We run temporary surveillance and radio masts for events and building sites. We want to replace hired telescopic masts with a tethered hexacopter drone that hovers on ground power, and we need 40 a year.

1. It carries 6.8 kg of our cameras and radios at up to 120 m.
2. Its own day and thermal cameras look from straight down to 15 degrees above the horizon, and 150 degrees to each side of ahead, at 90 degrees a second.
3. Our ground unit gives 800 V DC and at most 4.8 kW at the aircraft, with network data on the same pair.
4. The tether pulls 100 N in hover. Its attachment must also hold a snatch of 570 N, up to 30 degrees off vertical.
5. If ground power fails, it has at least 2.5 minutes of hover at full load in which to land. It can also land with one dead rotor.
6. Payloads get 200 W in all, at 5, 12, 24 and 50 V, and Ethernet on RJ45.
7. Ready to fly without payload, it weighs no more than 14.2 kg.
8. It stands ready, propellers on, in a trailer bay 2.1 m square inside, with 50 mm free on each side.
9. For the van, one person packs it to 1.25 m across. The propellers may come off with their fixings; nothing else may come loose.
10. It works outdoors to IP54, in gusts of 14 m/s.
11. On a live tether, the drives stay dead until someone switches the aircraft on.
12. Parts and labour stay under €20,000 each, and special tooling under €8,000 in all. The builder is a small machining and sheet-metal shop. It cannot lay up composites, and the volume will not pay for injection moulds.

**Design reasoning**

**What has to be lifted**

Mass decides nearly everything, so I start there. The shop has no carbon lay-up, so the airframe is mostly aluminium. My sum is 8.4 kg for frame, landing gear, tray and electronics, 1.7 kg for batteries, 5.9 kg for six arms with rotors and 0.3 kg for the camera turret: 16.3 kg. That is over the target. I size for what I will really build: (16.3 + 6.8) kg × 9.81 + 100 N of tether = 327 N, or 54 N a rotor.

**Propellers that overlap**

The trailer leaves 2.0 m. Six propellers in one plane fit there only up to 26 inches, however the aircraft is turned. Six 28-inch propellers on a 635 mm radius span 1,981 mm, but neighbouring discs overlap by 76 mm. Even counting the overlap once, they cover 11 % more air, which saves about 5 % of hover power. I need that, so every second propeller stands on a 50 mm riser, a hollow turned spool. About 45 mm remains between passing blades. I estimate that bending and tolerances use 38 to 41 mm of it in a strong gust. The 4 mm then left is too little, since touching blades mean a crash: the risers must grow, by a height to be found on a guarded test stand.

I expect 22.7 to 28.5 N of thrust for each newton metre. Hover then takes 1.9 to 2.4 N m, against a motor rated at 2.5 N m steady and 4.2 N m peak. With one rotor dead and its opposite throttled back, four carry 82 N each at up to 3.6 N m. The motors drive directly, on two 6801 bearings each.

**Arms, and how they fold**

I take 120 N as the peak thrust on one arm. At the outer root clamp that is 120 N × 461 mm = 55 N m, or 87 MPa in a 30 × 1 mm tube of 6061. The weaker spot is the 7 mm hole for the antenna lead, 225 mm out. Nominal stress there is 77 MPa, and about three times that at the hole's edge, some 230 MPa, close under the yield of about 275. It lies on top, where lift compresses the tube. A 25 mm tube would see about 340 MPa there and yield. Its motor end would also rise 10 mm instead of 6, and that comes out of the blade gap.

Plug-off arms leave loose pieces. Arms that fold down pack smaller, but they drop when unlocked and hang round the tray where payload is fitted. So the arms swing sideways through 90 degrees. Disc springs pinch the hinge, so an unlocked arm stays put.

The price is that lift bends the joint, with 120 N × 348 mm = 42 N m. A swing bolt holds it shut: M6, tightened to 8 N m, pulls about 8 / (0.2 × 0.006) = 6.7 kN. Over the 9 mm half-height of its ear alone, that resists 60 N m. After three turns the nut swings aside with its bolt, so nothing comes off.

Folding needs 30 to 40 mm more lead. The leads cross the joint through a 26 mm bore with rounded edges. Coiled turns in the arm pay out the slack, and a silicone cord draws it back.

**Carrying tether and payload**

A tether hung from the body would have to pass through the payload. I put a 280 × 440 mm tray between the legs and the tether hoop under its middle. A 2 mm sheet alone would sag, so two bent 5052 angles, 26 mm deep in the middle, run under it to the cross tubes. A bridge between their webs holds the 8 mm titanium hoop. The pull then goes through the rails, the ends of the tray, blocks, cross tubes, clamps and legs to the arm stubs.

With the snatch across the hoop, 285 N acts 26 mm below its nuts on two legs, which gives about 150 MPa in the thread cores, where grade 2 titanium yields at about 275. For the rails I estimate 140 MPa, against 193 at yield.

**Power and heat**

Three 1.6 kW modules step 800 V down to 50 V. I estimate 3.5 to 4.55 kW for hover, 0.24 kW for payload and avionics, and 0.12 kW lost in the modules. At the upper end that is 4.91 kW, slightly more than the ground unit gives. Two 12S 3 Ah batteries on the same bus cover peaks and a lost tether: 2 × 44.4 V × 3 Ah = 266 Wh. Ideal diodes keep a failed source from draining the others. Each arm has its own 50 A fuse for a 44 A peak.

The modules' loss has to leave as heat. Open vents would let rain in, so they sit on a sink whose fins hang in a closed duct, with one fan pushing and one drawing. The modules themselves stay out of that air.

**The camera turret**

It hangs on four silicone mounts at the front of the tray, with its tilt axis 152 mm above the ground. Reaching 120 degrees a second in 0.1 s takes about 3 mN m in pan and 1 mN m in tilt. The hollow-shaft motors are rated at 40 and 20 mN m, so they need no gears. The pan motor's own bearings carry the yoke, and a 688 bearing supports the head opposite the tilt motor. Leads run through the motors' bores. Stops at ±170 degrees in pan, and at 90 down and 20 up in tilt, keep them from winding up.

**Making forty**

The volume and the tooling limit rule out moulds. Body shells are ASA sheet drawn over two simple tools. Their walls lean by 3 and 15 degrees, so they come off. Hoods, ducts and collars are printed in ASA, which stands sunlight. Plates are laser-cut. Tube clamps are milled profiles drilled in jigs, and one sleeve cap serves in twelve places. The clamps that carry only a speed controller are acetal, to save mass. Motors, propellers, controllers, converters, autopilot, cameras and connectors are bought.

**Building and servicing**

Stubs are clamped between the two centre plates, then the cooler goes under and the distribution board in from above. The shells close round collars on the stubs. Legs, fold roots and bench-wired arms follow, then the tray with turret and payload box, and the propellers last. Batteries lift out through the top hatch. Eight screws and two screw-locked leads free the tray, and each arm unplugs inside its fold.

**Check against the brief**

1. Payload: missed at the upper estimate of power. By calculation 6.8 kg, centred on the tray, takes up to 2.4 N m a motor. That is only 4 % under the steady 2.5, on an estimated thrust, so it isn't shown until torque and motor heat are measured in hover. The aircraft then draws 4.91 kW and gets 4.8. Once the modules are held to that (see 3), the batteries add the rest, and after about 7 minutes at full load they are down to the charge at which it lands (see 5). With 0.6 kg less to lift it would draw 4.79 kW, so at least that much must go. The 10 W then spare are less than my estimate can be wrong by, so the draw must be measured in hover. From a plain tray a camera could fall on people, so payloads are screwed to eight M3 clinch nuts in it, with thread locker.
2. Cameras: travel and speed are met, at 90 down, 20 up, ±170 degrees and 120 degrees a second. Legs, skids and tether cross the view to the sides and rear. Turning the aircraft clears it.
3. Ground unit: voltage is met, by modules made for 800 V. A power-line modem takes the data off the pair, but has still to be matched to the ground unit's. Power as above; besides, at full output the modules draw 4.8 + 0.12 = 4.92 kW, so they need an input limit.
4. Tether: to be tested. Hoop and rails hold 570 N on paper, but blocks, clamps and saddles grip their tubes by friction, so the whole path needs a proof pull.
5. Reserve: 80 % of 266 Wh at 4.8 kW gives 2.7 minutes, but only if the batteries are full when the power fails. This and the landing on a dead rotor are to be tested. How long four motors bear 3.6 N m, well over their steady rating, has to be worked out first. The autopilot has yet to be set to land while 4.8 kW × 2.5 min = 200 Wh are still usable. Full batteries give 213 Wh, and the 0.11 kW that ground power may lack uses up the difference in about 7 minutes.
6. Payload supply: met as 200 W in all, from 50 V × 5 A = 250 W, and with two RJ45 sockets for Ethernet. But 5 and 12 V give only 3 A each, which the payload shares with the turret and the Ethernet switch. The buyer must say whether that is enough.
7. Mass: missed, 16.3 kg for 14.2. This is the price of aluminium. Bought carbon tube needs no lay-up and would save about 0.6 of the 1.4 kg in the tubes, if its strength at clamps, pins and the antenna hole suffices. It would break the arms' path to earth and corrode the aluminium it touches, so it needs earth straps and insulated joints. Will the buyer take 15.7 kg?
8. Trailer: met, with 59 mm free on each side.
9. Packing: met, about 1.10 m across. The propellers come off with their screws, caps and risers, and the locks need a hex key.
10. Weather: gusts are missed, as the 4 mm left between the blades are too little. The blade gap in gusts is the first thing to measure. IP54 is to be tested, but the open 2 mm weep hole in the lower shell would fail it, as a 1 mm wire must not get in. It needs a drain plug with a finer passage. Rubber plugs keep rain out of the payload box's front sockets, but a payload's lead takes its plug's place, so the test must be done with leads in as well.
11. Switching on: met. The power button brings in the batteries, and only then the converters.
12. Cost: not costed. Before release, parts and labour have to be priced against €20,000, and the special tools against €8,000. Formed and printed covers, shared clamps and plain tube serve it.

**Open points**

Not yet in the model that follows:
- Taller risers: no release without them.
- Input limit of 4.8 kW for the modules, and the drain plug: both are needed before the first tests.
- Carbon tube with its earth straps: release waits for it and for the buyer's answer.

design.py (build123d, millimetres) builds the pieces and their assembly, and ends with product, the parts list, where each made piece names the folder of its shop programs. Its other words: bodies: what moves as one, the first standing still; joins: how the copies of a body hold; joints: a tree, each at 0 in the pose drawn; stops: copies that meet at the end of a range; cables: drawn only; order: each copy with the way it comes from, and how far; show: about six seconds of the product at work; carries: the load of its use; yearly: how many are made in a year; spec: the ratings, loads, sizes and flows of such a product; drives: what moves each axis; tools: tool points with their payload; balances: it walks, flies, swims or balances. Part 1 of 5:

FILE: design.py
"""Tethered medium-lift hexacopter with folding arms, payload tray and camera turret."""

import functools
import math

from build123d import *


def sin(degrees):
    return math.sin(math.radians(degrees))


def cos(degrees):
    return math.cos(math.radians(degrees))


def tan(degrees):
    return math.tan(math.radians(degrees))


def polar(radius, degrees):
    return radius * cos(degrees), radius * sin(degrees)


def corners(x, y):
    return [(x, y), (-x, y), (-x, -y), (x, -y)]


def ring(radius, count, start=0):
    return [polar(radius, start + 360 * k / count) for k in range(count)]


# ---------------------------------------------------------------- Sizes
UP = (Align.CENTER, Align.CENTER, Align.MIN)
DOWN = (Align.CENTER, Align.CENTER, Align.MAX)
CLEAR = {2: 2.4, 2.5: 2.9, 3: 3.4, 4: 4.5, 5: 5.5, 6: 6.6, 8: 9}
PITCH = {2: 0.4, 2.5: 0.45, 3: 0.5, 4: 0.7, 5: 0.8, 6: 1, 8: 1.25}
CLINCH_HOLE, INSERT_HOLE, INSERT_LENGTH = 4.2, 4, 4
BOND = 0.1  # on the diameter of a bonded seat
PIN_FIT = 0.02  # the seat of a pressed pin is reamed so much under size
LEAD_IN = 0.3
EDGE_BREAK = 0.3  # milled on the cut edges of tray and rails, which are too long to tumble

# Arms: x runs outward from the middle of the aircraft, z up from the arm's axis
ARM_ANGLES = range(0, 360, 60)
MOTOR_R = 635
TUBE_D, TUBE_WALL, TUBE_CHAMFER = 30, 1, 0.4
CLAMP_W, CLAMP_H, CLAMP_T, CLAMP_GAP, BOLT_Y = 46, 18, 8, 0.5, 19
ROOT_CLAMPS = (115, 170)
ESC_R, ESC_CLAMP_X, MOTOR_CLAMP_X = 523, 48.5, 46.5
STUB_START = ROOT_CLAMPS[0] - CLAMP_T
ARM_END = MOTOR_R + MOTOR_CLAMP_X + CLAMP_T / 2 + 0.5
COAX_HOLE = 7
KEY_D, KEY_L, KEY_HOLE = 3, 6, 3.03  # pins that clock each tube in its root clamp, in the fold and under the motor

SLEEVE_R, SLEEVE_EAR, SLEEVE_EAR_H, SLEEVE_GAP = 17.5, 22.5, 5, 0.4
SCALLOP_W, SCALLOP_Z = 6.5, 4.5
CAP_L, CAP_SCREWS = 34, (-9, 9)
LONG_CAP_L, LONG_CAP_SCREWS = 46, (-15, 0, 15)
SADDLE_R, SADDLE_PAD, SADDLE_PAD_W = 222, 22, 26

FOLD_R, FOLD_ANGLE = 287, 90
HEAD_L, HEAD_R, HEAD_CORNER, CAP_PLAY = 12, 18, 4, 0.5
SHOULDER, SEAT_D, WIRE_BORE, WIRE_ROUND = 3, TUBE_D + 0.2, 26, 1.5
TUBE_END, KEY_X = SHOULDER + 0.5, 8  # a sawn tube is placed by its pin alone, and ends short of the shoulder
PIN_Y, PIN_D, PIN_PLAY, PIN_HEAD_D, PIN_HEAD_H = -28, 6, 0.03, 11, 10
PIN_L, PIN_THREAD_L, PIN_KEY, PIN_KEY_DEPTH = 41, 11, 4, 4  # hexagon key 4
DISC_D, DISC_BORE, DISC_STACK = 12.5, 6.2, 4.35  # disc springs DIN 2093 A 12.5, drawn down from 4.8
LUG_R, LUG_FLAT, LUG_H, STOP_R, TAIL, FORK_FILLET = 8, 7.5, 9, 8.5, 12, 3
BUSH_D, BUSH_L, BUSH_FLANGE_D, BUSH_FLANGE, BUSH_FIT = 8, 7, 12, 1, 0.02  # bronze
FORK_GAP, FORK_PLAY = LUG_H + BUSH_FLANGE, 0.3  # the lower ear lies on its bush, the upper one stands clear
LOCK_Y, LOCK_EAR_R, LOCK_THREAD = 32, 9, 6
EYE_D, EYE_W, EYE_L, EYE_THREAD, EYE_PLAY = 14, 7, 35, 18, 0.05  # eye bolt DIN 444 M6 x 35
EYE_SEAT_Y, EYE_SEAT_Z, EYE_PIN_HEAD_D, EYE_PIN_HEAD_H = 26, 8.5, 10, 2  # flats on the root's ear, for the head and the clip of the bolt's pin
EYE_PIN_GRIP, EYE_PIN_L = 2 * EYE_SEAT_Z + 0.2, 20
CLIP_GROOVE, CLIP_D, CLIP_T, CLIP_MOUTH = 5, 11, 0.7, 4.2  # E-clip DIN 6799 5
LOCK_X, LOCK_SLOT = -EYE_D / 2, EYE_W + 0.2
ROOT_SLOT_Y, KNUCKLE_SLOT_Y = LOCK_Y - EYE_D / 2 - 0.5, LOCK_Y - LOCK_THREAD / 2 - 0.1  # the floors of the slots that the bolt swings in
LOCK_STEM_D, LOCK_KNOB_D, LOCK_KNOB_L, LOCK_L, LOCK_FOOT, LOCK_FILLET = 10, 14, 14, 46, 2.5, 1.5
LOCK_KEY, LOCK_KEY_DEPTH, LOCK_TAPPED = 5, 5, 21  # hexagon key 5
LOCK_RECESS_D, LOCK_RECESS = LOCK_KNOB_D + 0.5, 1  # keeps a slackened nut from swinging out
CAP_X = HEAD_L + CAP_PLAY + CAP_L / 2
LONG_CAP_X = HEAD_L + CAP_PLAY + LONG_CAP_L / 2

MOTOR_PLATE_D, MOTOR_PLATE_T, STRAP_T, STRAP_WAIST = 96, 3, 1, 28
MOTOR_D, MOTOR_H, MOTOR_SHAFT = 90, 31, 12
CORE_D, CORE_Z, CORE_H, AIR_GAP, BELL_WALL = 82, 8, 14, 0.5, 1.5  # the stator's laminations, and the ring of magnets round them
CORE_TOP = CORE_Z + CORE_H
MOTOR_HOLES, PROP_HOLES = ring(18, 4, 45), ring(11.5, 4, 45)  # four M4 on 36, four M3 on 23
MOTOR_BEARINGS = (2, CORE_TOP - 6)
MOTOR_Z = CLAMP_H + MOTOR_PLATE_T
HUB_D, HUB_H, PROP_CAP_T = 34, 8, 2
HUB_PILOT, HUB_PLAY, HUB_RISE, RISER_POCKET = 10, 0.04, 3, 9
RISER_H, RISER_D = 50, 30  # the discs overlap, so every second propeller is lifted clear of its neighbours' bending tips
RISER_WAIST, RISER_FLANGE, RISER_FILLET, RISER_BORE = 16, 3, 1.5, 9.6  # a hollow spool, which keeps it light
BLADE = [(12, 26, 0, 6), (45, 28, 0, 6), (80, 36, 2, 6), (110, 47, 10, 5.5), (145, 58, 19, 5), (190, 65, 23, 4.5),
         (245, 57, 16, 3.5), (295, 42, 8, 2.6), (335, 25, 5, 1.8), (355.5, 11, 4, 1.2)]  # radius, chord, twist, thickness
ESC_L, ESC_W, ESC_T, ESC_PLATE_T, ESC_SHIFT = 78, 32, 22, 1, 3
ESC_HOLES = corners(30, 11)
ESC_WINDOW_L, ESC_WINDOW_W = 48, 20  # in the plate, under the controller
HOLDER_SCREWS, HOLDER_WIRES, HOLDER_DROP, HOLDER_T, WIRE_HOLE = (-2, -10), (-14, -21, -28), 18, 14, 5
HOLDER_SLOTS = (2.8, 2.8, 1.4)  # each lead is pushed in through a slot a little narrower than itself
PLUG_L, PLUG_RIM, PLUG_D = 8, 2, TUBE_D - 2 * TUBE_WALL - 0.3
PLUG_HOLES = [(polar(5, a), d) for a, d in ((0, 3.5), (-120, 3.5), (120, 2))]  # one for each lead

# The leads across a fold, which takes 30 to 40 more of them when it is folded
BULKHEAD_L, BULKHEAD_X, FOLD_SOCKET_Y = 10, -33, -3  # the plug lies wholly inside the stub
SHROUD_L, SHROUD_WALL, SHROUD_SCREW_Y, SHROUD_BOSS = 21, 2, 7, 8
SLIDER_X, SLIDER_D, SLIDER_T = 60, 22, 4
COIL_X, COIL_R, COIL_PITCH, COIL_TURNS = 90, 11, 50, 4  # 90 of slack
CORD_D, CORD_HOLE, KNOT_D, KNOT_L = 3, 3.2, 6, 5
CORD_L = ARM_END + PLUG_RIM - FOLD_R - SLIDER_X  # 265 when free

# Landing gear
ROD_D, LEG_WALL, CROSS_WALL = 18, 1, 1
LEG_R, LEG_L, SPLAY = 220, 503, 22
LEG_GAP = 1  # a sawn leg is placed by its two pins alone, and ends short of both floors
LEG_X, LEG_Y = polar(LEG_R, 60)
LEG_LEAN = math.degrees(math.asin(sin(SPLAY) * cos(60)))
LEG_ROLL = math.degrees(math.atan(tan(SPLAY) * sin(60)))
SOCKET_D, SOCKET_L, SOCKET_FLOOR, LEG_PLAY = 24, 34, 4, 0.15
SOCKET_KEY_R, SOCKET_KEY_DEPTH, SOCKET_KEY_TURN = 7, 4, math.degrees(math.atan(tan(60) / cos(SPLAY)))  # two pins along the stub clock the socket on its saddle
TEE_D, TEE_W, TEE_H, TEE_FLOOR, TEE_ROUND, TEE_FILLET, TEE_LEAD_IN = 22, 48, 46, 11, 10, 4.5, 0.5
DOWEL_D, DOWEL_L, DOWEL_IN = 3, 22, 18
LEG_HOLES = (DOWEL_IN - LEG_GAP, LEG_L + LEG_GAP - DOWEL_IN)
SKID_L, SKID_CAP_D, SKID_CAP_L, SKID_CAP_END, SKID_CAP_BORE, SKID_CAP_ROUND = 512, 30, 40, 6, 17.4, 2
LEG_START = SADDLE_PAD + SOCKET_FLOOR + LEG_GAP
LEG_SPAN = LEG_START + LEG_L + LEG_GAP + TEE_FLOOR
SKID_X, SKID_Z = LEG_X + LEG_SPAN * sin(SPLAY), SKID_CAP_D / 2
ARM_Z = SKID_Z + LEG_SPAN * cos(SPLAY)

CROSS_Z, CROSS_L = 271, 390
CROSS_X = LEG_X + (ARM_Z - CROSS_Z) * tan(SPLAY)
GRIP_W, GRIP_UP, GRIP_DOWN, GRIP_CROSS_W, GRIP_REACH = 25, 35, 21, 28, 47
GRIP_FLANGE_W, GRIP_FLANGE, GRIP_GAP, GRIP_ROUND = 43, 4.3, 0.3, 8
GRIP_SCREWS = [(a * cos(SPLAY) - s * sin(SPLAY), a * sin(SPLAY) + s * cos(SPLAY))
               for a, s in ((17, -16), (17, 7), (17, 30), (-17, 30), (-17, -16))]  # across and along the leg
LINK_D, LINK_L, LINK_BORE = 28, 23, ROD_D + 0.2
LINK_HOLLOW_D, LINK_LAND = 25, 5  # hollow on the block's side
BLOCK_W, BLOCK_D, BLOCK_H, BLOCK_SLIT, BLOCK_SCREW_X, BLOCK_SCREW_Y, PINCH_Z = 32, 34, 40, 2, 9, 12.5, 16
BLOCK_TAPPED = 14
BLOCK_X = CROSS_X - GRIP_REACH - LINK_L - BLOCK_W / 2
TRAY_Z, TRAY_T, TRAY_W, TRAY_L, TRAY_WAIST, TRAY_EAR, TRAY_CORNER = 256, 2, 280, 440, 158, 174, 20
PAYLOAD_POINTS = corners(88, 110) + corners(88, 160)  # clinched nuts for the payload's screws, outside the rails
RAIL_X, RAIL_T, RAIL_FLANGE, RAIL_L = 58.5, 2, 16.5, 394  # two rails under the tray carry tether and payload to the cross tubes
RAIL_H, RAIL_BELLY, RAIL_TIP = 26, 60, 9  # deepest in the middle
RAIL_STUD_X, RAIL_STUD_L, RAIL_STUDS = 69, 10, [54 * (k - 3.5) for k in range(8)]  # clinched flush in the tray
BRIDGE_W, BRIDGE_T, BRIDGE_DROP, BRIDGE_SCREW_Y, BRIDGE_TAPPED = 18, 8, 20, 5, 10
HOOP_D, HOOP_R, HOOP_DROP, HOOP_STUD, HOOP_THREAD = 8, 16, 22, 11, 24

# Body: heights from the arms' plane, widths as the distance from the middle to a flat
SIDES, SHELL_A, SHELL_WALL, SHELL_CORNER, SEAM = 12, 192, 1.5, 24, 1
DOME_DRAFT, CREASE_Z, DOME_SLOPE, DOME_Z, CROWN_R = 3, 58, 44.5, 114, 52
CREASE_A = SHELL_A - CREASE_Z * tan(DOME_DRAFT)
BOWL_Z, BOWL_DRAFT, BOWL_R = 115, 15, 20
WEEP_HOLE = 2  # lets condensate out of the floor
COLLAR_D, COLLAR_END, COLLAR_W, COLLAR_H, NOTCH_D = 44, 203, 81, 48, 48
SEAL_START, SEAL_L = 182, 14  # a sponge sleeve on each collar, which the shells' notches squeeze
RIM_SCREW_Y, RIM_SCREW_Z = 34, 8
RIM_GASKET_W, FOAM_T, FOAM_SQUEEZED = 6, 3, 2
HATCH_W, HATCH_L, HATCH_PEAK, HATCH_T, HATCH_GASKET_T = 140, 168, 18, 2, 3.5
HATCH_POST, HATCH_POST_HOLE = 6, 4.5  # the screws draw the hatch down on four standoffs
HATCH_GAP = HATCH_POST - HATCH_T - SHELL_WALL
HATCH_SCREWS = corners(63, 54)
OPENING_W, OPENING_L, OPENING_R = 112, 152, 12
HOOD_ANGLES, HOOD_L, HOOD_W, HOOD_H, HOOD_WALL = (150, 210), 56, 58, 24, 1.6
VENT_D, VENTS = 12, (16, 34)  # up the slope from the crease
SNOUT_ANGLES = (270, 90, 180)  # air in, air out, tether
SNOUT_Z, SNOUT_FACE, SNOUT_D, SNOUT_BORE, SNOUT_THROAT, SNOUT_HOLE = -71, 193, 44.6, 40, 37, 45
SNOUT_WALL = SHELL_A + SNOUT_Z * tan(BOWL_DRAFT)
RUBBER_T, RUBBER_SQUEEZED = 1, 0.8  # under the tether socket
GRILLE_D, GRILLE_EAR, GRILLE_EAR_R, GRILLE_T, GRILLE_SPOKES, GRILLE_SPOKE = 54, 31, 6, 2, 6, 3
COUPLERS, M12_HOLE = [(60, 110), (-60, 110)], 12.5  # the payload's supply and data leave through the floor
M8_THREAD, M8_PITCH, M8_HOLE, M8_NUT, M8_ENGAGED = 8, 1, 8.3, 4, 6  # screw-locked M8 connectors, IEC 61076-2-104 and -114
M8_FLATS, M8_FLANGE, M8_PLUG_D, M8_PLUG_L = 12, 2, 10, 24
BUTTON_ANGLE, BUTTON_Z, STOP_Y, STOP_HOLE, POWER_Y = 150, -55, -14, 16.5, 24  # on the rear left flat of the lower shell
ANTENNA_R, ANTENNA_D, ANTENNA_H, ANTENNA_PAD = 225, 36, 54, 25.5
STALK_D, STALK_H, CUP_D, CUP_CONE, CUP_H = 18, 10.5, 43, 20.5, 34.5
CUP_FLOOR, STALK_THREAD, STALK_SPIGOT, STALK_BORE = 22.5, 10, 10, 6
JACK_D, JACK_L, SMA_D, SMA_PITCH, SMA_L = 9, 10, 6.35, 0.706, 6  # SMA, 1/4-36
CUP_BORE, STALK_RELIEF = ANTENNA_D + 0.4, 1.5
LINER_Z, LINER_L, LINER_BORE = TUBE_D / 2 - TUBE_WALL - 1, 18, 4.6  # lines the antenna lead's way from the stalk into the stub, and passes its MMCX plug

# Inside the body
PLATE_A, PLATE_T = 176, 2
DECK_Z = CLAMP_H + PLATE_T
WINDOW_IN, WINDOW_OUT, WINDOW_LAND = 98, 160, 30
LEAD_HOLES, LEAD_HOLE_D, LEAD_HOLE_R = (30, 150, 210, 330), 32, 146
DATA_HOLE, GROMMET_HOLE, EARTH_STUD, LUG_T, LUG_L = (-34, 135), 10, (-72, 56), 0.8, 16
BOARD_A, BOARD_T, BOARD_POST, SERVICE_D = 72, 1.6, 8, 158
BOARD_Z = -DECK_Z + BOARD_POST
MODULE_SOCKETS, BATTERY_SOCKETS, PAYLOAD_SOCKET, SIGNAL_R, SIGNAL_TURN = (210, 270, 330), (30, 150), 90, 66, 15
BOARD_SCREWS, SIGNAL_SOCKETS = ring(68, 6, -SIGNAL_TURN), ring(SIGNAL_R, 6, SIGNAL_TURN)
SOCKET_R, XT60_W, XT60_H, XT60_L, XT60_PLUG_L, XT60_POLES = 58, 15.6, 8.4, 18, 14, 3.6
XT60_PIN_R, XT60_PIN_HOLE = SOCKET_R + 2.3, 2.7
BATTERY_PAD_R, BATTERY_POLES, BATTERY_HOLE = 66, 5.5, 4.4
HEADER_H, PILOT_HEADER = 7, (0, 28.5)  # signals: JST GH
FEED_HEADERS, FEED_H = [(17, y) for y in (18.5, 1.5, -15.5)], 8  # 5 V for the network and twice for the autopilot: JST PH
HEADER_R, FAN_HEADERS, MANAGER_HEADER, FUSED_H = 42, (240, 120), 180, 10  # 50 V: JST XH
BRAKE_R, BRAKE_H, XT30_POLES, XT30_PIN_HOLE = 43, 16, 2.5, 1.8
SINK_W, SINK_L, SINK_BASE, SINK_H, SINK_WALL, FIN_T, FIN_PITCH, FINS = 130, 130, 2, 33, 1.5, 1.3, 7, 16
SINK_LAND, SINK_RIB, SINK_RIB_H = 5, 4, 7  # base and walls are thicker where they are tapped
SPACER_D, SPACER_L, SPACERS = 8, 32, corners(56, 60)
SINK_Z = -DECK_Z - SPACER_L
CONVERTER_L, CONVERTER_W, CONVERTER_H, CONVERTER_X, CONVERTER_SCREW, THERMAL_PAD_T = 111, 35.5, 9.4, (-42, 0, 42), 50, 0.5
DUCT_WALL, DUCT_L, DUCT_SCREW_Y, DUCT_FLANGE, TAPE_W, TAPE_T = 1.6, 65, 50, 8, 25, 0.15
VANE_T, VANE_IN, VANE_OUT = 1.2, 7, 21  # two vanes give each converter a third of the air
FAN_W, FAN_L, FAN_HOLES = 40, 28, corners(16, 16)  # 40 mm fan frame
FAN_FACE = SINK_L / 2 + DUCT_L + FAN_L
COWL_W, COWL_R, COWL_SEAT, COWL_GASKET_W = 56, 13, 3, 5
COWL_L = SNOUT_WALL - (SHELL_WALL + FOAM_SQUEEZED) / cos(BOWL_DRAFT) - FAN_FACE
PACK_W, PACK_L, PACK_H, PAD_L, PAD_Y = 50, 120, 70, 24, 45
PACK_X = (PACK_W + FOAM_SQUEEZED) / 2
NOSE_W, NOSE_L, NOSE_H, PACK_PLUG_L, PACK_PLUG_H, PACK_POLES = 28, 18, 17, 22, 12, 5
CRADLE_T, CRADLE_LEG_W, CRADLE_FOOT, CRADLE_TAB_W, CRADLE_TAB = 1, 20, 11.5, 24, 45
CRADLE_W, CRADLE_L, CRADLE_H = (size + 2 * FOAM_SQUEEZED for size in (2 * PACK_X + PACK_W, PACK_L, PACK_H))
CUSHION_W, CUSHION_H, CUSHION_Z = 18, 12, 38
CRADLE_SCREWS = corners(PACK_X, CRADLE_L / 2 + CRADLE_T + 6.5)
CARRIER_T, CARRIER_W, CARRIER_L, CARRIER_SCREWS = 1.5, 2 * PACK_X + PACK_W, 124, corners(PACK_X, 85)
BOBBIN_D, BOBBIN_H = 10, 10
PILOT_X, PILOT_W, PILOT_L, PILOT_H, PILOT_SCREWS, PILOT_BOBBINS = 92, 44, 94, 30, corners(17, 40), corners(20, 54)
UNIT_W, UNIT_L, UNIT_H, UNIT_EAR, UNIT_EAR_T, WHIP_D, WHIP_L = 44, 64, 16, 38, 2, 8, 55
SWITCH_AT, MODEM_AT, RECEIVER_AT, MANAGER_AT, RADIO_AT = (0, 125), (0, -125), (143, 0), (-143, 0), (-88, 0)
FILTER_AT, BRAKE_AT, CHOPPER_H = (-82, 0), (82, 0), 20  # under the lower plate
M5_THREAD, M5_PITCH, M5_ENGAGED, M5_PLUG_D, M5_PLUG_L = 5, 0.5, 4, 6.5, 20  # screw-locked M5 connectors, IEC 61076-2-105
MANAGER_PORTS = [(x, 24) for x in (-15, -5, 5, 15)]  # power button, the safety button's two contacts, the converters' enable

# Payload box, on the tray
BOX_W, BOX_L, BOX_H, BOX_WALL, BOX_SCREWS, BOX_POST_D, BOX_SEAT = 82, 138, 40, 2, corners(49, 35), 10, 37.5
BOX_VENTS, BOX_VENT_Y, BOX_VENT_L = (-12, 10), -23, 42
SPOUT_X, SPOUT_W, SPOUT_H, SPOUT_TOP, OUTLET_X, OUTLET_Z = 61, 22, 22, 38, 74, 9
PORT_X, PORT_W, PORT_L, PORT_H, PORT_Y = -16, 36, 50, 20, -50
RJ45_X, RJ45_W, RJ45_H = 8, 11.7, 8
BRICK_AT, BRICK_W, BRICK_L, BRICK_H = (24, -37), 23, 56, 10
REGULATOR_Y, REGULATOR_W, REGULATOR_L, REGULATOR_POST, REGULATOR_SCREWS = 30, 72, 68, 12, corners(31, 29)
REGULATOR_PLUGS, REGULATOR_PLUG_H = [(22, y) for y in (21, 7, -7)], 10  # 50 V from the supply, to the outlet and to the converter: JST XH, all wired alike
LOW_PLUG, LOW_PLUG_H = (22, -22.5), 8  # 5 V and 12 V: JST PH, which no 50 V lead fits
TURRET_LEAD, BOX_INLETS, BOX_SOCKET, BOX_SOCKET_L = (-28, -14), [(12, 30), (-28, 30)], (-8, 26), 10  # in the back wall: supply, data and the low-voltage socket

# Camera turret: heights above the floor
TURRET_Y, TURRET_D, TURRET_BOBBINS, TURRET_PLATE_T = -138, 64, corners(50, 36), 2
TURRET_Z = TRAY_Z - TRAY_T - BOBBIN_H - TURRET_PLATE_T
BASE_H, BASE_TOP, BASE_WALL, TURRET_GAP = 21.5, 3, 2, 0.5
BASE_SEAM_Z, BASE_SEAM_W, BASE_SEAM = 11, 1.5, 0.6  # a groove, up from the rim
BASE_HOLE = GROMMET_HOLE + 3
YOKE_Z, TILT_Z, SLOT_W, SLOT_H = TURRET_Z - BASE_H - TURRET_GAP, 152, 38, 44
PAN_D, PAN_STATOR_H, PAN_ROTOR_H, PAN_BORE, PAN_HOLES = 35, 7, 12, 7, ring(9.5, 4, 45)
TILT_D, TILT_STATOR_H, TILT_ROTOR_H, TILT_BORE = 23, 3.5, 4, 4
TILT_STATOR_HOLES, TILT_ROTOR_HOLES, TILT_SEAT = ring(8, 3, 30), ring(5, 3, 30), 24.5
BALL_R, BALL_W, BALL_BACK, FACE_Y, FACE_T = 31, SLOT_W - 1.6, 24, 22, 2
THERMAL_Z, THERMAL_D, DAY_Z, DAY_X, DAY_D, FACE_SCREWS = 10, 27, -16, 7.5, 10, [(13.5, -5.5), (-13.5, -5.5)]
AXLE_D, AXLE_HEAD_D, AXLE_HEAD_H, AXLE_SEAT, BEARING_D, BEARING_W = 8, 18, 2, 27, 16, 5  # bearing 688
AXLE_PLAY, AXLE_LEAD_IN = 0.03, 0.5  # a slip fit in the bearing, for retaining compound
AXLE_SCREWS, AXLE_PULLER = ring(6.5, 2), 8  # an M3 screw in its head draws the axle out
BEARING_SEAT = BEARING_D + 0.03  # bored, for retaining compound
PAN_RANGE, PAN_STOP_D, PAN_STOP_R, PAN_STOP_L, PAN_STOP_IN = (-170, 170), 4, 23, 16, 6  # a pin in the base meets a pin in the yoke
PAN_STOP_SEAT = PAN_STOP_D - 0.03  # reamed in the yoke, a press fit that stays tight in warm plastic
TILT_RANGE, TILT_STOP_D, TILT_STOP_R, TILT_STOP_L = (-90, 20), 3, 14, 12  # a set screw in the left cheek runs in a groove of the head
TILT_GROOVE_W, TILT_GROOVE_DEPTH = 3.6, 3


# ---------------------------------------------------------------- Outlines that several pieces share
def tangent(point, radius):
    """Where the line from a point touches a circle about the origin, on the counter-clockwise side."""
    return polar(radius, math.degrees(math.atan2(point[1], point[0]) + math.acos(radius / math.hypot(*point))))


def twelve_sided(flat, corner):
    with BuildSketch() as outline:
        RegularPolygon(flat, SIDES, major_radius=False, rotation=180 / SIDES)
        fillet(outline.vertices(), corner)
    return outline.sketch


def sleeve_section():
    """Half a sleeve across the arm: round on top, with an ear on each side."""
    y, z = tangent((SLEEVE_EAR, SLEEVE_EAR_H), SLEEVE_R)
    with BuildSketch() as section:
        with BuildLine():
            Polyline((-y, z), (-SLEEVE_EAR, SLEEVE_EAR_H), (-SLEEVE_EAR, SLEEVE_GAP), (SLEEVE_EAR, SLEEVE_GAP), (SLEEVE_EAR, SLEEVE_EAR_H), (y, z))
            ThreePointArc((y, z), (0, SLEEVE_R), (-y, z))
        make_face()
        Circle(TUBE_D / 2, mode=Mode.SUBTRACT)
    return section.sketch


def saddle_section(height):
    with BuildSketch() as section:
        Polygon((-SLEEVE_EAR, SLEEVE_GAP), (SLEEVE_EAR, SLEEVE_GAP), (SLEEVE_EAR, SLEEVE_EAR_H), (SADDLE_PAD_W / 2, height),
                (-SADDLE_PAD_W / 2, height), (-SLEEVE_EAR, SLEEVE_EAR_H), align=None)
        Circle(TUBE_D / 2, mode=Mode.SUBTRACT)
    return section.sketch


def head_section():
    """The face on which the two halves of a fold meet, with the lock's ear."""
    slope = math.degrees(math.acos((HEAD_R - LOCK_EAR_R) / LOCK_Y))
    (y0, z0), (y1, z1) = polar(HEAD_R, slope), polar(LOCK_EAR_R, slope)
    with BuildSketch() as section:
        with BuildLine():
            Polyline((0, HEAD_R), (-HEAD_R, HEAD_R), (-HEAD_R, -HEAD_R), (0, -HEAD_R))
            RadiusArc((0, HEAD_R), (y0, z0), HEAD_R)
            RadiusArc((y0, -z0), (0, -HEAD_R), HEAD_R)
            Line((y0, z0), (LOCK_Y + y1, z1))
            Line((y0, -z0), (LOCK_Y + y1, -z1))
            ThreePointArc((LOCK_Y + y1, z1), (LOCK_Y + LOCK_EAR_R, 0), (LOCK_Y + y1, -z1))
        make_face()
    return section.sketch


def lock_slot(floor):
    with BuildSketch() as section:
        with Locations((floor, 0)):
            Rectangle(2 * LOCK_EAR_R, LOCK_SLOT, align=(Align.MIN, Align.CENTER))
    return section.sketch


def lug_outline(side, land):
    """A hinge lug from above: round about the pin, with a neck back to the head on one side of the joint face."""
    nose = side * -math.sqrt(LUG_R**2 - LUG_FLAT**2)
    with BuildSketch() as outline:
        with BuildLine():
            Polyline((0, PIN_Y - LUG_R), (side * 4, PIN_Y - land), (side * HEAD_L, PIN_Y - land), (side * HEAD_L, -HEAD_R), (0, -HEAD_R),
                     (0, PIN_Y + LUG_FLAT), (nose, PIN_Y + LUG_FLAT))
            ThreePointArc((nose, PIN_Y + LUG_FLAT), (-side * LUG_R, PIN_Y), (0, PIN_Y - LUG_R))
        make_face()
    return outline.sketch


def lozenge():
    slope = math.degrees(math.acos((GRILLE_D / 2 - GRILLE_EAR_R) / GRILLE_EAR))
    (x0, y0), (x1, y1) = polar(GRILLE_D / 2, slope), polar(GRILLE_EAR_R, slope)
    with BuildSketch() as outline:
        with BuildLine():
            for s in (1, -1):
                ThreePointArc((s * x0, s * y0), (0, s * GRILLE_D / 2), (-s * x0, s * y0))
                ThreePointArc((s * (GRILLE_EAR + x1), y1), (s * (GRILLE_EAR + GRILLE_EAR_R), 0), (s * (GRILLE_EAR + x1), -y1))
                for t in (1, -1):
                    Line((s * x0, t * y0), (s * (GRILLE_EAR + x1), t * y1))
        make_face()
    return outline.sketch


def hatch_outline():
    with BuildSketch() as outline:
        Polygon((-HATCH_W / 2, -HATCH_L / 2), (HATCH_W / 2, -HATCH_L / 2), (HATCH_W / 2, HATCH_L / 2), (0, HATCH_L / 2 + HATCH_PEAK),
                (-HATCH_W / 2, HATCH_L / 2), align=None)
        fillet(outline.vertices(), 4)
    return outline.sketch


def face_outline():
    with BuildSketch() as outline:
        with Locations((0, THERMAL_Z)):
            Circle(17.5)
        with Locations((0, -12)):
            RectangleRounded(34, 25, 7)
    return outline.sketch


def tube(d, wall, length):
    with BuildPart() as part:
        with BuildSketch(Plane.YZ):
            Circle(d / 2)
            Circle(d / 2 - wall, mode=Mode.SUBTRACT)
        extrude(amount=length)
    return part.part


def rims(part, d):
    return part.edges().filter_by(GeomType.CIRCLE).filter_by(lambda e: abs(e.radius - d / 2) < 0.001)


def sleeve_holes(stations):
    return [(x, y) for x in stations for y in (-BOLT_Y, BOLT_Y)]


# ---------------------------------------------------------------- Arms
def make_tube_clamp():
    with BuildPart() as part:
        with BuildSketch(Plane.YZ) as section:
            with Locations((0, (CLAMP_H + CLAMP_GAP) / 2)):
                Rectangle(CLAMP_W, CLAMP_H - CLAMP_GAP)
            fillet(section.vertices().group_by(Axis.Y)[-1], 1)
            Circle(TUBE_D / 2, mode=Mode.SUBTRACT)
        extrude(amount=CLAMP_T / 2, both=True)
        with Locations(*sleeve_holes([0])):
            Hole(CLEAR[3] / 2)
    return part.part


def make_controller_clamp():
    """A tube clamp of acetal, which carries only a speed controller."""
    return make_tube_clamp()


def make_pinned_clamp():
    """Takes the pin that clocks a tube; the plate on top keeps the pin in."""
    with BuildPart() as part:
        add(make_tube_clamp())
        Hole((KEY_D - PIN_FIT) / 2)
    return part.part


STUB_L, ARM_L = FOLD_R - TUBE_END - STUB_START, ARM_END - FOLD_R - TUBE_END
STUB_KEYS = [r - STUB_START for r in (ROOT_CLAMPS[0], FOLD_R - KEY_X)]
ARM_KEYS = [r - FOLD_R - TUBE_END for r in (FOLD_R + KEY_X, MOTOR_R - MOTOR_CLAMP_X)]


def make_stub_tube():
    with BuildPart() as part:
        add(tube(TUBE_D, TUBE_WALL, STUB_L))
        chamfer(rims(part, TUBE_D).sort_by(Axis.X)[-1], TUBE_CHAMFER)
        for stations, d in (([ANTENNA_R - STUB_START], COAX_HOLE), (STUB_KEYS, KEY_HOLE)):
            with Locations(*[(x, 0) for x in stations]):
                Cylinder(d / 2, TUBE_D, align=UP, mode=Mode.SUBTRACT)
    return part.part


def make_arm_tube():
    with BuildPart() as part:
        add(tube(TUBE_D, TUBE_WALL, ARM_L))
        chamfer(rims(part, TUBE_D).sort_by(Axis.X)[0], TUBE_CHAMFER)
        with Locations(*[(x, 0) for x in ARM_KEYS]):
            Cylinder(KEY_HOLE / 2, TUBE_D, align=UP, mode=Mode.SUBTRACT)
    return part.part


ON_EDGE = Pos(FOLD_SOCKET_Y, 0) * Rot(0, -90, 0) * Pos(0, 0, -XT60_H / 2)  # the fold's XT60, on the face of its bulkhead
FOLD_POLES = [(FOLD_SOCKET_Y, XT60_POLES), (FOLD_SOCKET_Y, -XT60_POLES), (FOLD_SOCKET_Y - 3, 0)]


def make_stub_bulkhead():
    """Closes a stub behind the fold, where a gauge sets its depth and angle, and holds the socket that the arm plugs into"""
    with BuildPart() as part:
        Cylinder(PLUG_D / 2, BULKHEAD_L, align=DOWN)
        chamfer(part.edges().group_by(Axis.Z)[0], 0.5)
        extrude(ON_EDGE * xt60_outline(-BOND), amount=BULKHEAD_L, dir=(0, 0, -1), mode=Mode.SUBTRACT)
        with Locations((SHROUD_SCREW_Y, 0)):
            Hole(INSERT_HOLE / 2, INSERT_LENGTH + 2)
    return part.part


def make_plug_shroud():
    """The fold's plug and its leads are potted in it, so that no pull or bend reaches the solder cups. One screw holds it on the bulkhead"""
    with BuildPart() as part:
        with BuildSketch():
            with Locations((FOLD_SOCKET_Y, 0)):
                RectangleRounded(XT60_H + 2 * SHROUD_WALL, XT60_W + 2 * SHROUD_WALL, SHROUD_WALL)
            SlotCenterPoint((SHROUD_SCREW_Y / 2, 0), (SHROUD_SCREW_Y, 0), SHROUD_BOSS)
        extrude(amount=SHROUD_L)
        extrude(ON_EDGE * xt60_outline(-BOND), amount=XT60_PLUG_L, dir=(0, 0, 1), mode=Mode.SUBTRACT)
        for pole, (_, d) in zip(FOLD_POLES, PLUG_HOLES):
            with Locations((*pole, SHROUD_L)):
                CounterSinkHole(d / 2, d / 2 + LEAD_IN, SHROUD_L - XT60_PLUG_L, 90)
        with Locations((SHROUD_SCREW_Y, 0)):
            Hole(CLEAR[3] / 2)
    return part.part


def make_lead_slider():
    """Sits on an arm's leads in silicone adhesive. The cord pulls it outward, so the leads stay taut across the fold and all their slack stays in the tube"""
    with BuildPart() as part:
        Cylinder(SLIDER_D / 2, SLIDER_T, align=UP)
        chamfer(part.edges().filter_by(GeomType.CIRCLE), 1)
        for spot, d in (*PLUG_HOLES, ((0, 0), CORD_HOLE)):
            with Locations(spot):
                Hole(d / 2)
    return part.part


def cap(length, stations):
    with BuildPart() as part:
        extrude(Plane.YZ * sleeve_section(), amount=length / 2, both=True)
        with BuildSketch(Plane.XY.offset(SCALLOP_Z)):
            with Locations(*[(x, y + math.copysign(SCALLOP_W / 2, y)) for x, y in sleeve_holes(stations)]):
                SlotCenterToCenter(SCALLOP_W, SCALLOP_W, rotation=90)
        extrude(amount=SLEEVE_R, mode=Mode.SUBTRACT)
        with Locations(*sleeve_holes(stations)):
            Hole(CLEAR[3] / 2)
    return part.part


def make_sleeve_cap():
    return cap(CAP_L, CAP_SCREWS)


def make_long_cap():
    return cap(LONG_CAP_L, LONG_CAP_SCREWS)


def make_fold_root():
    """The half of the fold on the stub. Its lug ends the swing on a land."""
    with BuildPart() as part:
        with BuildSketch(Plane.YZ) as section:
            add(head_section())
            fillet(section.vertices().group_by(Axis.X)[0], HEAD_CORNER)
        extrude(amount=-HEAD_L)
        extrude(lug_outline(-1, STOP_R), amount=LUG_H, both=True)
        extrude(Plane.YZ.offset(-HEAD_L) * Rot(0, 0, 180) * sleeve_section(), amount=CAP_PLAY + CAP_L, dir=(-1, 0, 0))
        with BuildSketch(Plane.YZ.offset(-SHOULDER)):
            Circle(SEAT_D / 2)
        extrude(amount=SHOULDER - HEAD_L, mode=Mode.SUBTRACT)
        with BuildSketch(Plane.YZ):
            Circle(WIRE_BORE / 2)
            add(lock_slot(ROOT_SLOT_Y))
        extrude(amount=-HEAD_L, mode=Mode.SUBTRACT)
        fillet(rims(part, WIRE_BORE).sort_by(Axis.X)[-1], WIRE_ROUND)
        for z, align in ((EYE_SEAT_Z, Align.MIN), (-EYE_SEAT_Z, Align.MAX)):
            with Locations((0, EYE_SEAT_Y, z)):
                Box(HEAD_L, 2 * LOCK_EAR_R, HEAD_R, align=(Align.MAX, Align.MIN, align), mode=Mode.SUBTRACT)
        with Locations((LOCK_X, LOCK_Y)):
            Hole(LOCK_THREAD / 2)
        with Locations((0, PIN_Y)):
            Hole(BUSH_D / 2)
        chamfer(rims(part, BUSH_D).filter_by(Plane.XY), LEAD_IN)
        with Locations((-KEY_X, 0)):
            Cylinder((KEY_D - PIN_FIT) / 2, HEAD_R, align=UP, mode=Mode.SUBTRACT)
        with Locations(*sleeve_holes([x - CAP_X for x in CAP_SCREWS])):
            Hole(3 / 2)
    return part.part


def make_fold_knuckle():
    """The half of the fold on the outer arm, with the fork. Folded, the tail of its web meets the root's land."""
    with BuildPart() as part:
        extrude(Plane.YZ * head_section(), amount=HEAD_L, dir=(1, 0, 0))
        extrude(lug_outline(1, TAIL), amount=HEAD_R, both=True)
        with BuildSketch(Plane.YZ.offset(STOP_R)):
            with Locations((-HEAD_R, FORK_PLAY / 2)):
                RectangleRounded(4 * LUG_R, 2 * FORK_GAP + FORK_PLAY, FORK_FILLET, align=(Align.MAX, Align.CENTER))
        extrude(amount=-STOP_R - LUG_R, mode=Mode.SUBTRACT)
        extrude(Plane.YZ.offset(HEAD_L) * Rot(0, 0, 180) * sleeve_section(), amount=CAP_PLAY + LONG_CAP_L, dir=(1, 0, 0))
        with BuildSketch(Plane.YZ.offset(SHOULDER)):
            Circle(SEAT_D / 2)
        extrude(amount=HEAD_L - SHOULDER, mode=Mode.SUBTRACT)
        with BuildSketch(Plane.YZ):
            Circle(WIRE_BORE / 2)
            add(lock_slot(KNUCKLE_SLOT_Y))
        extrude(amount=HEAD_L, mode=Mode.SUBTRACT)
        fillet(rims(part, WIRE_BORE).sort_by(Axis.X)[0], WIRE_ROUND)
        with Locations(Location((HEAD_L, LOCK_Y, 0), (0, 90, 0))):
            Hole(LOCK_RECESS_D / 2, LOCK_RECESS)
        with Locations((0, PIN_Y, HEAD_R)):
            CounterBoreHole(PIN_D / 2, PIN_HEAD_D / 2, HEAD_R)
        chamfer(rims(part, PIN_HEAD_D).sort_by(Axis.Z)[-1], LEAD_IN)
        with Locations((KEY_X, 0)):
            Cylinder((KEY_D - PIN_FIT) / 2, HEAD_R, align=UP, mode=Mode.SUBTRACT)
        with Locations(*sleeve_holes([x + LONG_CAP_X for x in LONG_CAP_SCREWS])):
            Hole(3 / 2)
    return part.part


def make_fold_pin():
    """Its head passes the upper ear and lies on the bronze bush. Disc springs under its nut pinch the lug with 2 kN, so the arm stays where it is put, up to 3 N m."""
    with BuildPart() as part:
        Cylinder((PIN_HEAD_D - PIN_PLAY) / 2, PIN_HEAD_H, align=UP)
        Cylinder((PIN_D - PIN_PLAY) / 2, PIN_L, align=DOWN)
        with Locations((0, 0, -PIN_L)):
            Cylinder(PIN_D / 2, PIN_THREAD_L, align=UP)
        chamfer(part.edges().group_by(Axis.Z)[0] + part.edges().group_by(Axis.Z)[-1], 0.5)
        with Locations((0, 0, PIN_HEAD_H)):
            Hole((PIN_KEY - 0.1) / 2, PIN_KEY_DEPTH + 2)
        with BuildSketch(Plane.XY.offset(PIN_HEAD_H)):
            RegularPolygon(PIN_KEY / 2, 6, major_radius=False)
        extrude(amount=-PIN_KEY_DEPTH, mode=Mode.SUBTRACT)
    return part.part


def make_lock_nut():
    """Draws the two faces of the fold together: run down by its knurled knob, then tightened to 8 N m with a key. After three turns it swings aside on its bolt."""
    with BuildPart() as part:
        Cylinder(LOCK_KNOB_D / 2, LOCK_L, align=UP)
        chamfer(part.edges().group_by(Axis.Z)[0], LEAD_IN)
        chamfer(part.edges().group_by(Axis.Z)[-1], 0.8)
        with BuildSketch(Plane.XZ):
            with Locations((LOCK_STEM_D / 2, LOCK_FOOT)):
                RectangleRounded(LOCK_KNOB_D, LOCK_L - LOCK_KNOB_L - LOCK_FOOT, LOCK_FILLET, align=(Align.MIN, Align.MIN))
        revolve(axis=Axis.Z, mode=Mode.SUBTRACT)
        Hole((LOCK_KEY - 0.1) / 2)
        Cylinder(LOCK_THREAD / 2, LOCK_TAPPED, align=UP, mode=Mode.SUBTRACT)
        with BuildSketch(Plane.XY.offset(LOCK_L)):
            RegularPolygon(LOCK_KEY / 2, 6, major_radius=False)
        extrude(amount=-LOCK_KEY_DEPTH, mode=Mode.SUBTRACT)
    return part.part


def make_motor_plate():
    with BuildPart() as part:
        with BuildSketch() as outline:
            Circle(MOTOR_PLATE_D / 2)
            RectangleRounded(2 * MOTOR_CLAMP_X + 11, CLAMP_W + 3, 3)
            Circle(10, mode=Mode.SUBTRACT)
            with Locations(*ring(30, 2)):
                Circle(9, mode=Mode.SUBTRACT)
            with Locations(*ring(31, 2, 90)):
                SlotOverall(40, 18, mode=Mode.SUBTRACT)
            with Locations(*MOTOR_HOLES):
                Circle(CLEAR[4] / 2, mode=Mode.SUBTRACT)
            with Locations(*corners(MOTOR_CLAMP_X, BOLT_Y)):
                Circle(CLEAR[3] / 2, mode=Mode.SUBTRACT)
        extrude(amount=MOTOR_PLATE_T)
    return part.part


def waisted_plate(clamp_x, waist, thickness, holes, hole_d):
    """A plate across two tube clamps, narrow between them."""
    with BuildPart() as part:
        with BuildSketch() as outline:
            RectangleRounded(2 * clamp_x + 11, CLAMP_W + 3, 3)
            for s in (1, -1):
                with Locations((0, s * (waist / 2 + CLAMP_W))):
                    RectangleRounded(2 * clamp_x - 11, 2 * CLAMP_W, (CLAMP_W - waist) / 2, mode=Mode.SUBTRACT)
            with Locations(*corners(clamp_x, BOLT_Y)):
                Circle(CLEAR[3] / 2, mode=Mode.SUBTRACT)
            with Locations(*holes):
                Circle(hole_d / 2, mode=Mode.SUBTRACT)
        extrude(amount=thickness)
    return part.part


def make_motor_strap():
    return waisted_plate(MOTOR_CLAMP_X, STRAP_WAIST, STRAP_T, [(0, y) for y in HOLDER_SCREWS], CLEAR[2])


def make_controller_plate():
    with BuildPart() as part:
        add(waisted_plate(ESC_CLAMP_X, ESC_W, ESC_PLATE_T, [(x + ESC_SHIFT, y) for x, y in ESC_HOLES], CLEAR[3]))
        with BuildSketch():
            with Locations((ESC_SHIFT, 0)):
                RectangleRounded(ESC_WINDOW_L, ESC_WINDOW_W, 5)
        extrude(amount=ESC_PLATE_T, mode=Mode.SUBTRACT)
    return part.part


def make_wire_holder():
    """Hangs under the motor strap and keeps the supply leads together."""
    near, far = HOLDER_SCREWS[0] + 4, HOLDER_WIRES[-1] - WIRE_HOLE
    with BuildPart() as part:
        with BuildSketch(Plane.YZ) as outline:
            Polygon((near, 0), (near, -8), (HOLDER_WIRES[0] + WIRE_HOLE, -HOLDER_DROP - WIRE_HOLE), (far, -HOLDER_DROP - WIRE_HOLE),
                    (far, -HOLDER_DROP + WIRE_HOLE), (-STRAP_WAIST / 2, -6), (-STRAP_WAIST / 2, 0), align=None)
            fillet(outline.vertices().filter_by(lambda v: v.Y < 0), 3)
            with Locations(*[(y, -HOLDER_DROP) for y in HOLDER_WIRES]):
                Circle(WIRE_HOLE / 2, mode=Mode.SUBTRACT)
            for y, slot in zip(HOLDER_WIRES, HOLDER_SLOTS):
                with Locations((y, -HOLDER_DROP)):
                    Rectangle(slot, 2 * WIRE_HOLE, align=(Align.CENTER, Align.MAX), mode=Mode.SUBTRACT)
        extrude(amount=HOLDER_T / 2, both=True)
        with Locations(*[(0, y) for y in HOLDER_SCREWS]):
            Hole(1.7 / 2, 6.5)
    return part.part

def make_arm_plug():
    """Threaded on the arm's leads on the bench, before their plugs are crimped on. The return cord is knotted outside it, and the holes are sealed."""
    with BuildPart() as part:
        Cylinder(TUBE_D / 2, PLUG_RIM, align=UP)
        Cylinder(PLUG_D / 2, PLUG_L, align=DOWN)
        chamfer(part.edges().group_by(Axis.Z)[0], 0.5)
        for spot, d in (*PLUG_HOLES, ((0, 0), CORD_HOLE)):
            with Locations(spot):
                Hole(d / 2)
    return part.part


def make_propeller_cap():
    with BuildPart() as part:
        with BuildSketch():
            Circle(HUB_D / 2 - 1)
            with Locations(*PROP_HOLES):
                Circle(CLEAR[3] / 2, mode=Mode.SUBTRACT)
        extrude(amount=PROP_CAP_T)
    return part.part


def make_riser():
    with BuildPart() as part:
        Cylinder(RISER_D / 2, RISER_H, align=UP)
        with BuildSketch(Plane.XZ):
            with Locations((RISER_D / 2, RISER_H / 2)):
                RectangleRounded(RISER_D - RISER_WAIST, RISER_H - 2 * RISER_FLANGE, RISER_FILLET)
        revolve(axis=Axis.Z, mode=Mode.SUBTRACT)
        with Locations((0, 0, RISER_H)):
            Cylinder((HUB_PILOT - HUB_PLAY) / 2, HUB_RISE, align=UP)
        chamfer(part.edges().group_by(Axis.Z)[-1], 0.5)
        Cylinder(HUB_PILOT / 2, RISER_POCKET, align=UP, mode=Mode.SUBTRACT)
        Cylinder(RISER_BORE / 2, RISER_H - RISER_FLANGE, align=UP, mode=Mode.SUBTRACT)
        with Locations(*PROP_HOLES):
            Hole(CLEAR[3] / 2)
    return part.part


# ---------------------------------------------------------------- Antennas and landing gear
def make_antenna_saddle():
    with BuildPart() as part:
        extrude(Plane.YZ * saddle_section(ANTENNA_PAD), amount=CAP_L / 2, both=True)
        with Locations(*sleeve_holes(CAP_SCREWS)):
            Hole(3 / 2)
        with Locations((ANTENNA_R - SADDLE_R, 0)):
            Hole(STALK_THREAD / 2)
    return part.part


def make_antenna_mount():
    with BuildPart() as part:
        with BuildSketch(Plane.XZ):
            Polygon((0, -STALK_SPIGOT), (STALK_THREAD / 2 - 0.7, -STALK_SPIGOT), (STALK_THREAD / 2, 0.7 - STALK_SPIGOT), (STALK_THREAD / 2, -STALK_RELIEF),
                    (STALK_THREAD / 2 - 0.8, -STALK_RELIEF), (STALK_THREAD / 2 - 0.8, 0), (STALK_D / 2, 0), (STALK_D / 2, STALK_H), (CUP_D / 2, CUP_CONE),
                    (CUP_D / 2, CUP_H), (CUP_BORE / 2, CUP_H), (CUP_BORE / 2, CUP_FLOOR), (0, CUP_FLOOR), align=None)
        revolve(axis=Axis.Z)
        Hole(STALK_BORE / 2)
        with Locations((0, 0, CUP_FLOOR)):
            Hole((JACK_D + BOND) / 2, JACK_L)
    return part.part


LEG_PAD = Pos(LEG_R - SADDLE_R, 0, 0) * Rot(0, LEG_LEAN, 0) * Pos(0, 0, SADDLE_PAD)


def make_leg_saddle():
    """Sits on a stub; its pad leans so that the leg stands square to the skid."""
    with BuildPart() as part:
        extrude(Plane.YZ * saddle_section(SADDLE_PAD + 4), amount=CAP_L / 2, both=True)
        split(bisect_by=Plane(LEG_PAD), keep=Keep.BOTTOM)
        with Locations(*sleeve_holes(CAP_SCREWS)):
            Hole(3 / 2)
        with Locations(LEG_PAD):
            Hole(5 / 2, SADDLE_PAD / 2)
            with Locations(*ring(SOCKET_KEY_R, 2)):
                Hole((KEY_D - PIN_FIT) / 2, SOCKET_KEY_DEPTH)
    return part.part


SOCKET_KEYS = ring(SOCKET_KEY_R, 2, SOCKET_KEY_TURN) + ring(SOCKET_KEY_R, 2, -SOCKET_KEY_TURN)


def make_leg_socket():
    """Has a pair of pin holes for each hand. The leg is not bonded: with its cross pin driven out it leaves, and frees the screw."""
    with BuildPart() as part:
        Cylinder(SOCKET_D / 2, SOCKET_L, align=UP)
        with Locations((0, 0, SOCKET_L)):
            Hole((ROD_D + LEG_PLAY) / 2, SOCKET_L - SOCKET_FLOOR)
        chamfer(part.edges().group_by(Axis.Z)[-1], 0.5)
        Hole(CLEAR[5] / 2)
        with Locations(*SOCKET_KEYS):
            Cylinder(KEY_HOLE / 2, SOCKET_FLOOR, align=UP, mode=Mode.SUBTRACT)
        with Locations((0, 0, SOCKET_FLOOR + DOWEL_IN)):
            Cylinder((DOWEL_D - PIN_FIT) / 2, SOCKET_D + 2, rotation=(0, 90, 0), mode=Mode.SUBTRACT)
    return part.part


def make_leg():
    with BuildPart() as part:
        add(tube(ROD_D, LEG_WALL, LEG_L))
        with Locations(*[(x, 0) for x in LEG_HOLES]):
            Hole(DOWEL_D / 2)
    return part.part


def make_skid():
    return tube(ROD_D, CROSS_WALL, SKID_L)


def make_cross_tube():
    return tube(ROD_D, CROSS_WALL, CROSS_L)


def tee_outline(over=0):
    """The skid runs along x and the leg along y; over lengthens the three mouths."""
    with BuildSketch() as outline:
        Rectangle(TEE_W + 2 * over, TEE_D)
        Rectangle(TEE_D, TEE_H + over, align=(Align.CENTER, Align.MIN))
        fillet(outline.vertices().filter_by(lambda v: abs(v.X) < TEE_D and abs(v.Y - TEE_D / 2) < 1), TEE_FILLET)
    return outline.sketch


def make_skid_tee():
    with BuildPart() as part:
        extrude(tee_outline(), amount=TEE_D / 2, both=True)
        levels = part.edges().group_by(Axis.Z)
        fillet((levels[0] + levels[-1]).filter_by(lambda e: abs(e.center().X) < TEE_W / 2 - 1 and e.center().Y < TEE_H - 1), TEE_ROUND)
        Cylinder((ROD_D + BOND) / 2, TEE_W, rotation=(0, 90, 0), mode=Mode.SUBTRACT)
        with BuildSketch(Plane.XZ.offset(-TEE_FLOOR)):
            Circle((ROD_D + LEG_PLAY) / 2)
        extrude(amount=-TEE_H, mode=Mode.SUBTRACT)
        chamfer(rims(part, ROD_D + BOND) + rims(part, ROD_D + LEG_PLAY).group_by(Axis.Y)[-1], TEE_LEAD_IN)
        with Locations((0, TEE_FLOOR + DOWEL_IN)):
            Hole((DOWEL_D - PIN_FIT) / 2)
    return part.part


def grip_outline(width, over=0):
    """A tray clamp from the front: a strip along the leg and one along the cross tube; over lengthens the three mouths."""
    with BuildSketch() as outline:
        with Locations(Rot(0, 0, SPLAY) * Pos(0, (GRIP_UP - GRIP_DOWN) / 2)):
            if width > GRIP_W:
                RectangleRounded(width, GRIP_UP + GRIP_DOWN, 5)
            else:
                Rectangle(width, GRIP_UP + GRIP_DOWN + 2 * over)
        Rectangle(GRIP_REACH + over, GRIP_CROSS_W, align=(Align.MAX, Align.CENTER))
        fillet(outline.vertices().filter_by(lambda v: abs(abs(v.Y) - GRIP_CROSS_W / 2) < 0.01 and v.X > 1 - GRIP_REACH), 3)
    return outline.sketch


def tray_clamp(hole_d):
    leg = Vector(-sin(SPLAY), cos(SPLAY), 0)
    with BuildPart() as part:
        extrude(Pos(0, 0, GRIP_GAP) * grip_outline(GRIP_W), amount=GRIP_W / 2 - GRIP_GAP, dir=(0, 0, 1))
        sides = part.edges().group_by(Axis.Z)[-1].filter_by(lambda e: 1 - GRIP_DOWN < e.center().dot(leg) < GRIP_UP - 0.1 and e.center().X > 1 - GRIP_REACH)
        fillet(sides, GRIP_ROUND)
        extrude(Pos(0, 0, GRIP_GAP) * grip_outline(GRIP_FLANGE_W), amount=GRIP_FLANGE - GRIP_GAP, dir=(0, 0, 1))
        with Locations(Plane((0, 0, 0), z_dir=leg)):
            Cylinder(ROD_D / 2, 4 * GRIP_UP, mode=Mode.SUBTRACT)
        with BuildSketch(Plane.YZ):
            Circle(ROD_D / 2)
        extrude(amount=-GRIP_REACH, mode=Mode.SUBTRACT)
        with Locations(*GRIP_SCREWS):
            Hole(hole_d / 2)
    return part.part


def make_tray_clamp_cap():
    return tray_clamp(CLEAR[3])


def make_tray_clamp_back():
    with BuildPart() as part:
        add(mirror(tray_clamp(3), Plane.XY, mode=Mode.PRIVATE))
    return part.part


def make_tray_link():
    with BuildPart() as part:
        Cylinder(LINK_D / 2, LINK_L, align=UP)
        Hole(LINK_BORE / 2)
        chamfer(part.edges().filter_by(GeomType.CIRCLE), LEAD_IN)
        with Locations((0, 0, LINK_LAND)):
            Cylinder(LINK_HOLLOW_D / 2, LINK_L, align=UP, mode=Mode.SUBTRACT)
    return part.part


BLOCK_SCREWS = [(BLOCK_SCREW_X, BLOCK_SCREW_Y), (-BLOCK_SCREW_X, -BLOCK_SCREW_Y)]


def make_tray_block():
    """Slit over the cross tube; a wing screw draws the slit shut."""
    floor = TRAY_Z - CROSS_Z
    with BuildPart() as part:
        with BuildSketch(Plane.YZ) as section:
            with Locations((0, floor + BLOCK_H / 2)):
                RectangleRounded(BLOCK_D, BLOCK_H, 1)
            Circle(ROD_D / 2, mode=Mode.SUBTRACT)
            Rectangle(BLOCK_SLIT, BLOCK_H, align=(Align.CENTER, Align.MIN), mode=Mode.SUBTRACT)
        extrude(amount=BLOCK_W / 2, both=True)
        with Locations(Location((0, 0, PINCH_Z), (90, 0, 0))):
            Cylinder(CLEAR[4] / 2, BLOCK_D, align=UP, mode=Mode.SUBTRACT)
            Cylinder(4 / 2, BLOCK_D, align=DOWN, mode=Mode.SUBTRACT)
        with Locations(*[(x, y, floor) for x, y in BLOCK_SCREWS]):
            Cylinder(4 / 2, BLOCK_TAPPED, align=UP, mode=Mode.SUBTRACT)
    return part.part


BLOCKS = corners(BLOCK_X, LEG_Y)
TRAY_SCREWS = [(bx + x, by + y) for bx, by in BLOCKS for x, y in BLOCK_SCREWS]
PORT_SCREWS = [(PORT_X + x, PORT_Y) for x in (-12, 12)]
BRICK_SCREWS = [(BRICK_AT[0], BRICK_AT[1] + y) for y in (-22, 22)]
TRAY_STUDS = [(x, y) for x in (RAIL_STUD_X, -RAIL_STUD_X) for y in RAIL_STUDS]
BRIDGE_SCREWS = [Location((x, y, 0), (0, math.copysign(90, x), 0)) for x in (RAIL_X, -RAIL_X) for y in (-BRIDGE_SCREW_Y, BRIDGE_SCREW_Y)]


def make_tray():
    with BuildPart() as part:
        with BuildSketch() as outline:
            with BuildLine():
                for s in (1, -1):
                    x, y = s * TRAY_W / 2, s * TRAY_L / 2
                    Polyline((x, s * TRAY_EAR), (x, y), (-x, y), (-x, s * TRAY_EAR))
                    ThreePointArc((x, -TRAY_EAR), (s * TRAY_WAIST / 2, 0), (x, TRAY_EAR))
            make_face()
            fillet(outline.vertices().filter_by(lambda v: abs(v.Y) > TRAY_EAR + 1), TRAY_CORNER)
            for spots, d in ((TRAY_SCREWS, CLEAR[4]), (BOX_SCREWS + PORT_SCREWS + BRICK_SCREWS, CLEAR[3]), (TRAY_STUDS, 3), (PAYLOAD_POINTS, CLINCH_HOLE), ([TURRET_LEAD], GROMMET_HOLE),
                             ([(x, y + TURRET_Y) for x, y in TURRET_BOBBINS], CLEAR[3]), ([(x, y + REGULATOR_Y) for x, y in REGULATOR_SCREWS], CLEAR[3])):
                with Locations(*spots):
                    Circle(d / 2, mode=Mode.SUBTRACT)
        extrude(amount=TRAY_T, dir=(0, 0, 1))
    return part.part


def make_tray_rail():
    """An angle, bonded and bolted under the tray from one cross tube to the other; the tray is its upper chord. The origin is on top, over the web's inner face"""
    t = RAIL_T
    with BuildPart() as part:
        with BuildSketch(Plane.XZ) as section:
            Polygon((0, 0), (0, -RAIL_H), (t, -RAIL_H), (t, -t), (RAIL_FLANGE, -t), (RAIL_FLANGE, 0), align=None)
            for x, z, r in ((t, -t, t), (0, 0, 2 * t)):
                fillet(section.vertices().filter_by(lambda v: abs(v.X - x) + abs(v.Y - z) < 0.01), r)
        extrude(amount=RAIL_L / 2, both=True)
        with BuildSketch(Plane.YZ):
            half = [(RAIL_BELLY / 2, -RAIL_H), (RAIL_L / 2, -RAIL_TIP), (RAIL_L / 2, 0)]
            Polygon(*half, *[(-y, z) for y, z in half[::-1]], align=None)
        extrude(amount=RAIL_FLANGE, mode=Mode.INTERSECT)
        with Locations(*[(RAIL_STUD_X - RAIL_X, y) for y in RAIL_STUDS]):
            Hole(CLEAR[3] / 2)
        with Locations(*[Location((0, y, -BRIDGE_DROP), (0, 90, 0)) for y in (-BRIDGE_SCREW_Y, BRIDGE_SCREW_Y)]):
            Hole(CLEAR[3] / 2)
    return part.part


def make_hoop_bridge():
    with BuildPart() as part:
        Box(2 * RAIL_X, BRIDGE_W, BRIDGE_T)
        with Locations(*ring(HOOP_R, 2)):
            Hole(CLEAR[HOOP_D] / 2)
        with Locations(*BRIDGE_SCREWS):
            Hole(3 / 2, BRIDGE_TAPPED)
    return part.part


def make_tether_hoop():
    """Takes the tether's pull under the centre of gravity"""
    with BuildPart() as part:
        with BuildLine(Plane.YZ) as path:
            Line((-HOOP_R, HOOP_STUD), (-HOOP_R, -HOOP_DROP))
            ThreePointArc((-HOOP_R, -HOOP_DROP), (0, -HOOP_DROP - HOOP_R), (HOOP_R, -HOOP_DROP))
            Line((HOOP_R, -HOOP_DROP), (HOOP_R, HOOP_STUD))
        with BuildSketch(Plane.XY.offset(HOOP_STUD)):
            with Locations((0, -HOOP_R)):
                Circle(HOOP_D / 2)
        sweep(path=path.wire())
    return part.part


# ---------------------------------------------------------------- Centre frame
ROOT_BOLTS = [(r * cos(a) - y * sin(a), r * sin(a) + y * cos(a)) for a in ARM_ANGLES for r, y in sleeve_holes(ROOT_CLAMPS)]
DECK_BOBBINS = [(PILOT_X + x, y) for x, y in PILOT_BOBBINS]
LEAD_SPOTS = [polar(LEAD_HOLE_R, a) for a in LEAD_HOLES]


def ears(*units):
    return [(x, y + s * UNIT_EAR) for x, y in units for s in (1, -1)]
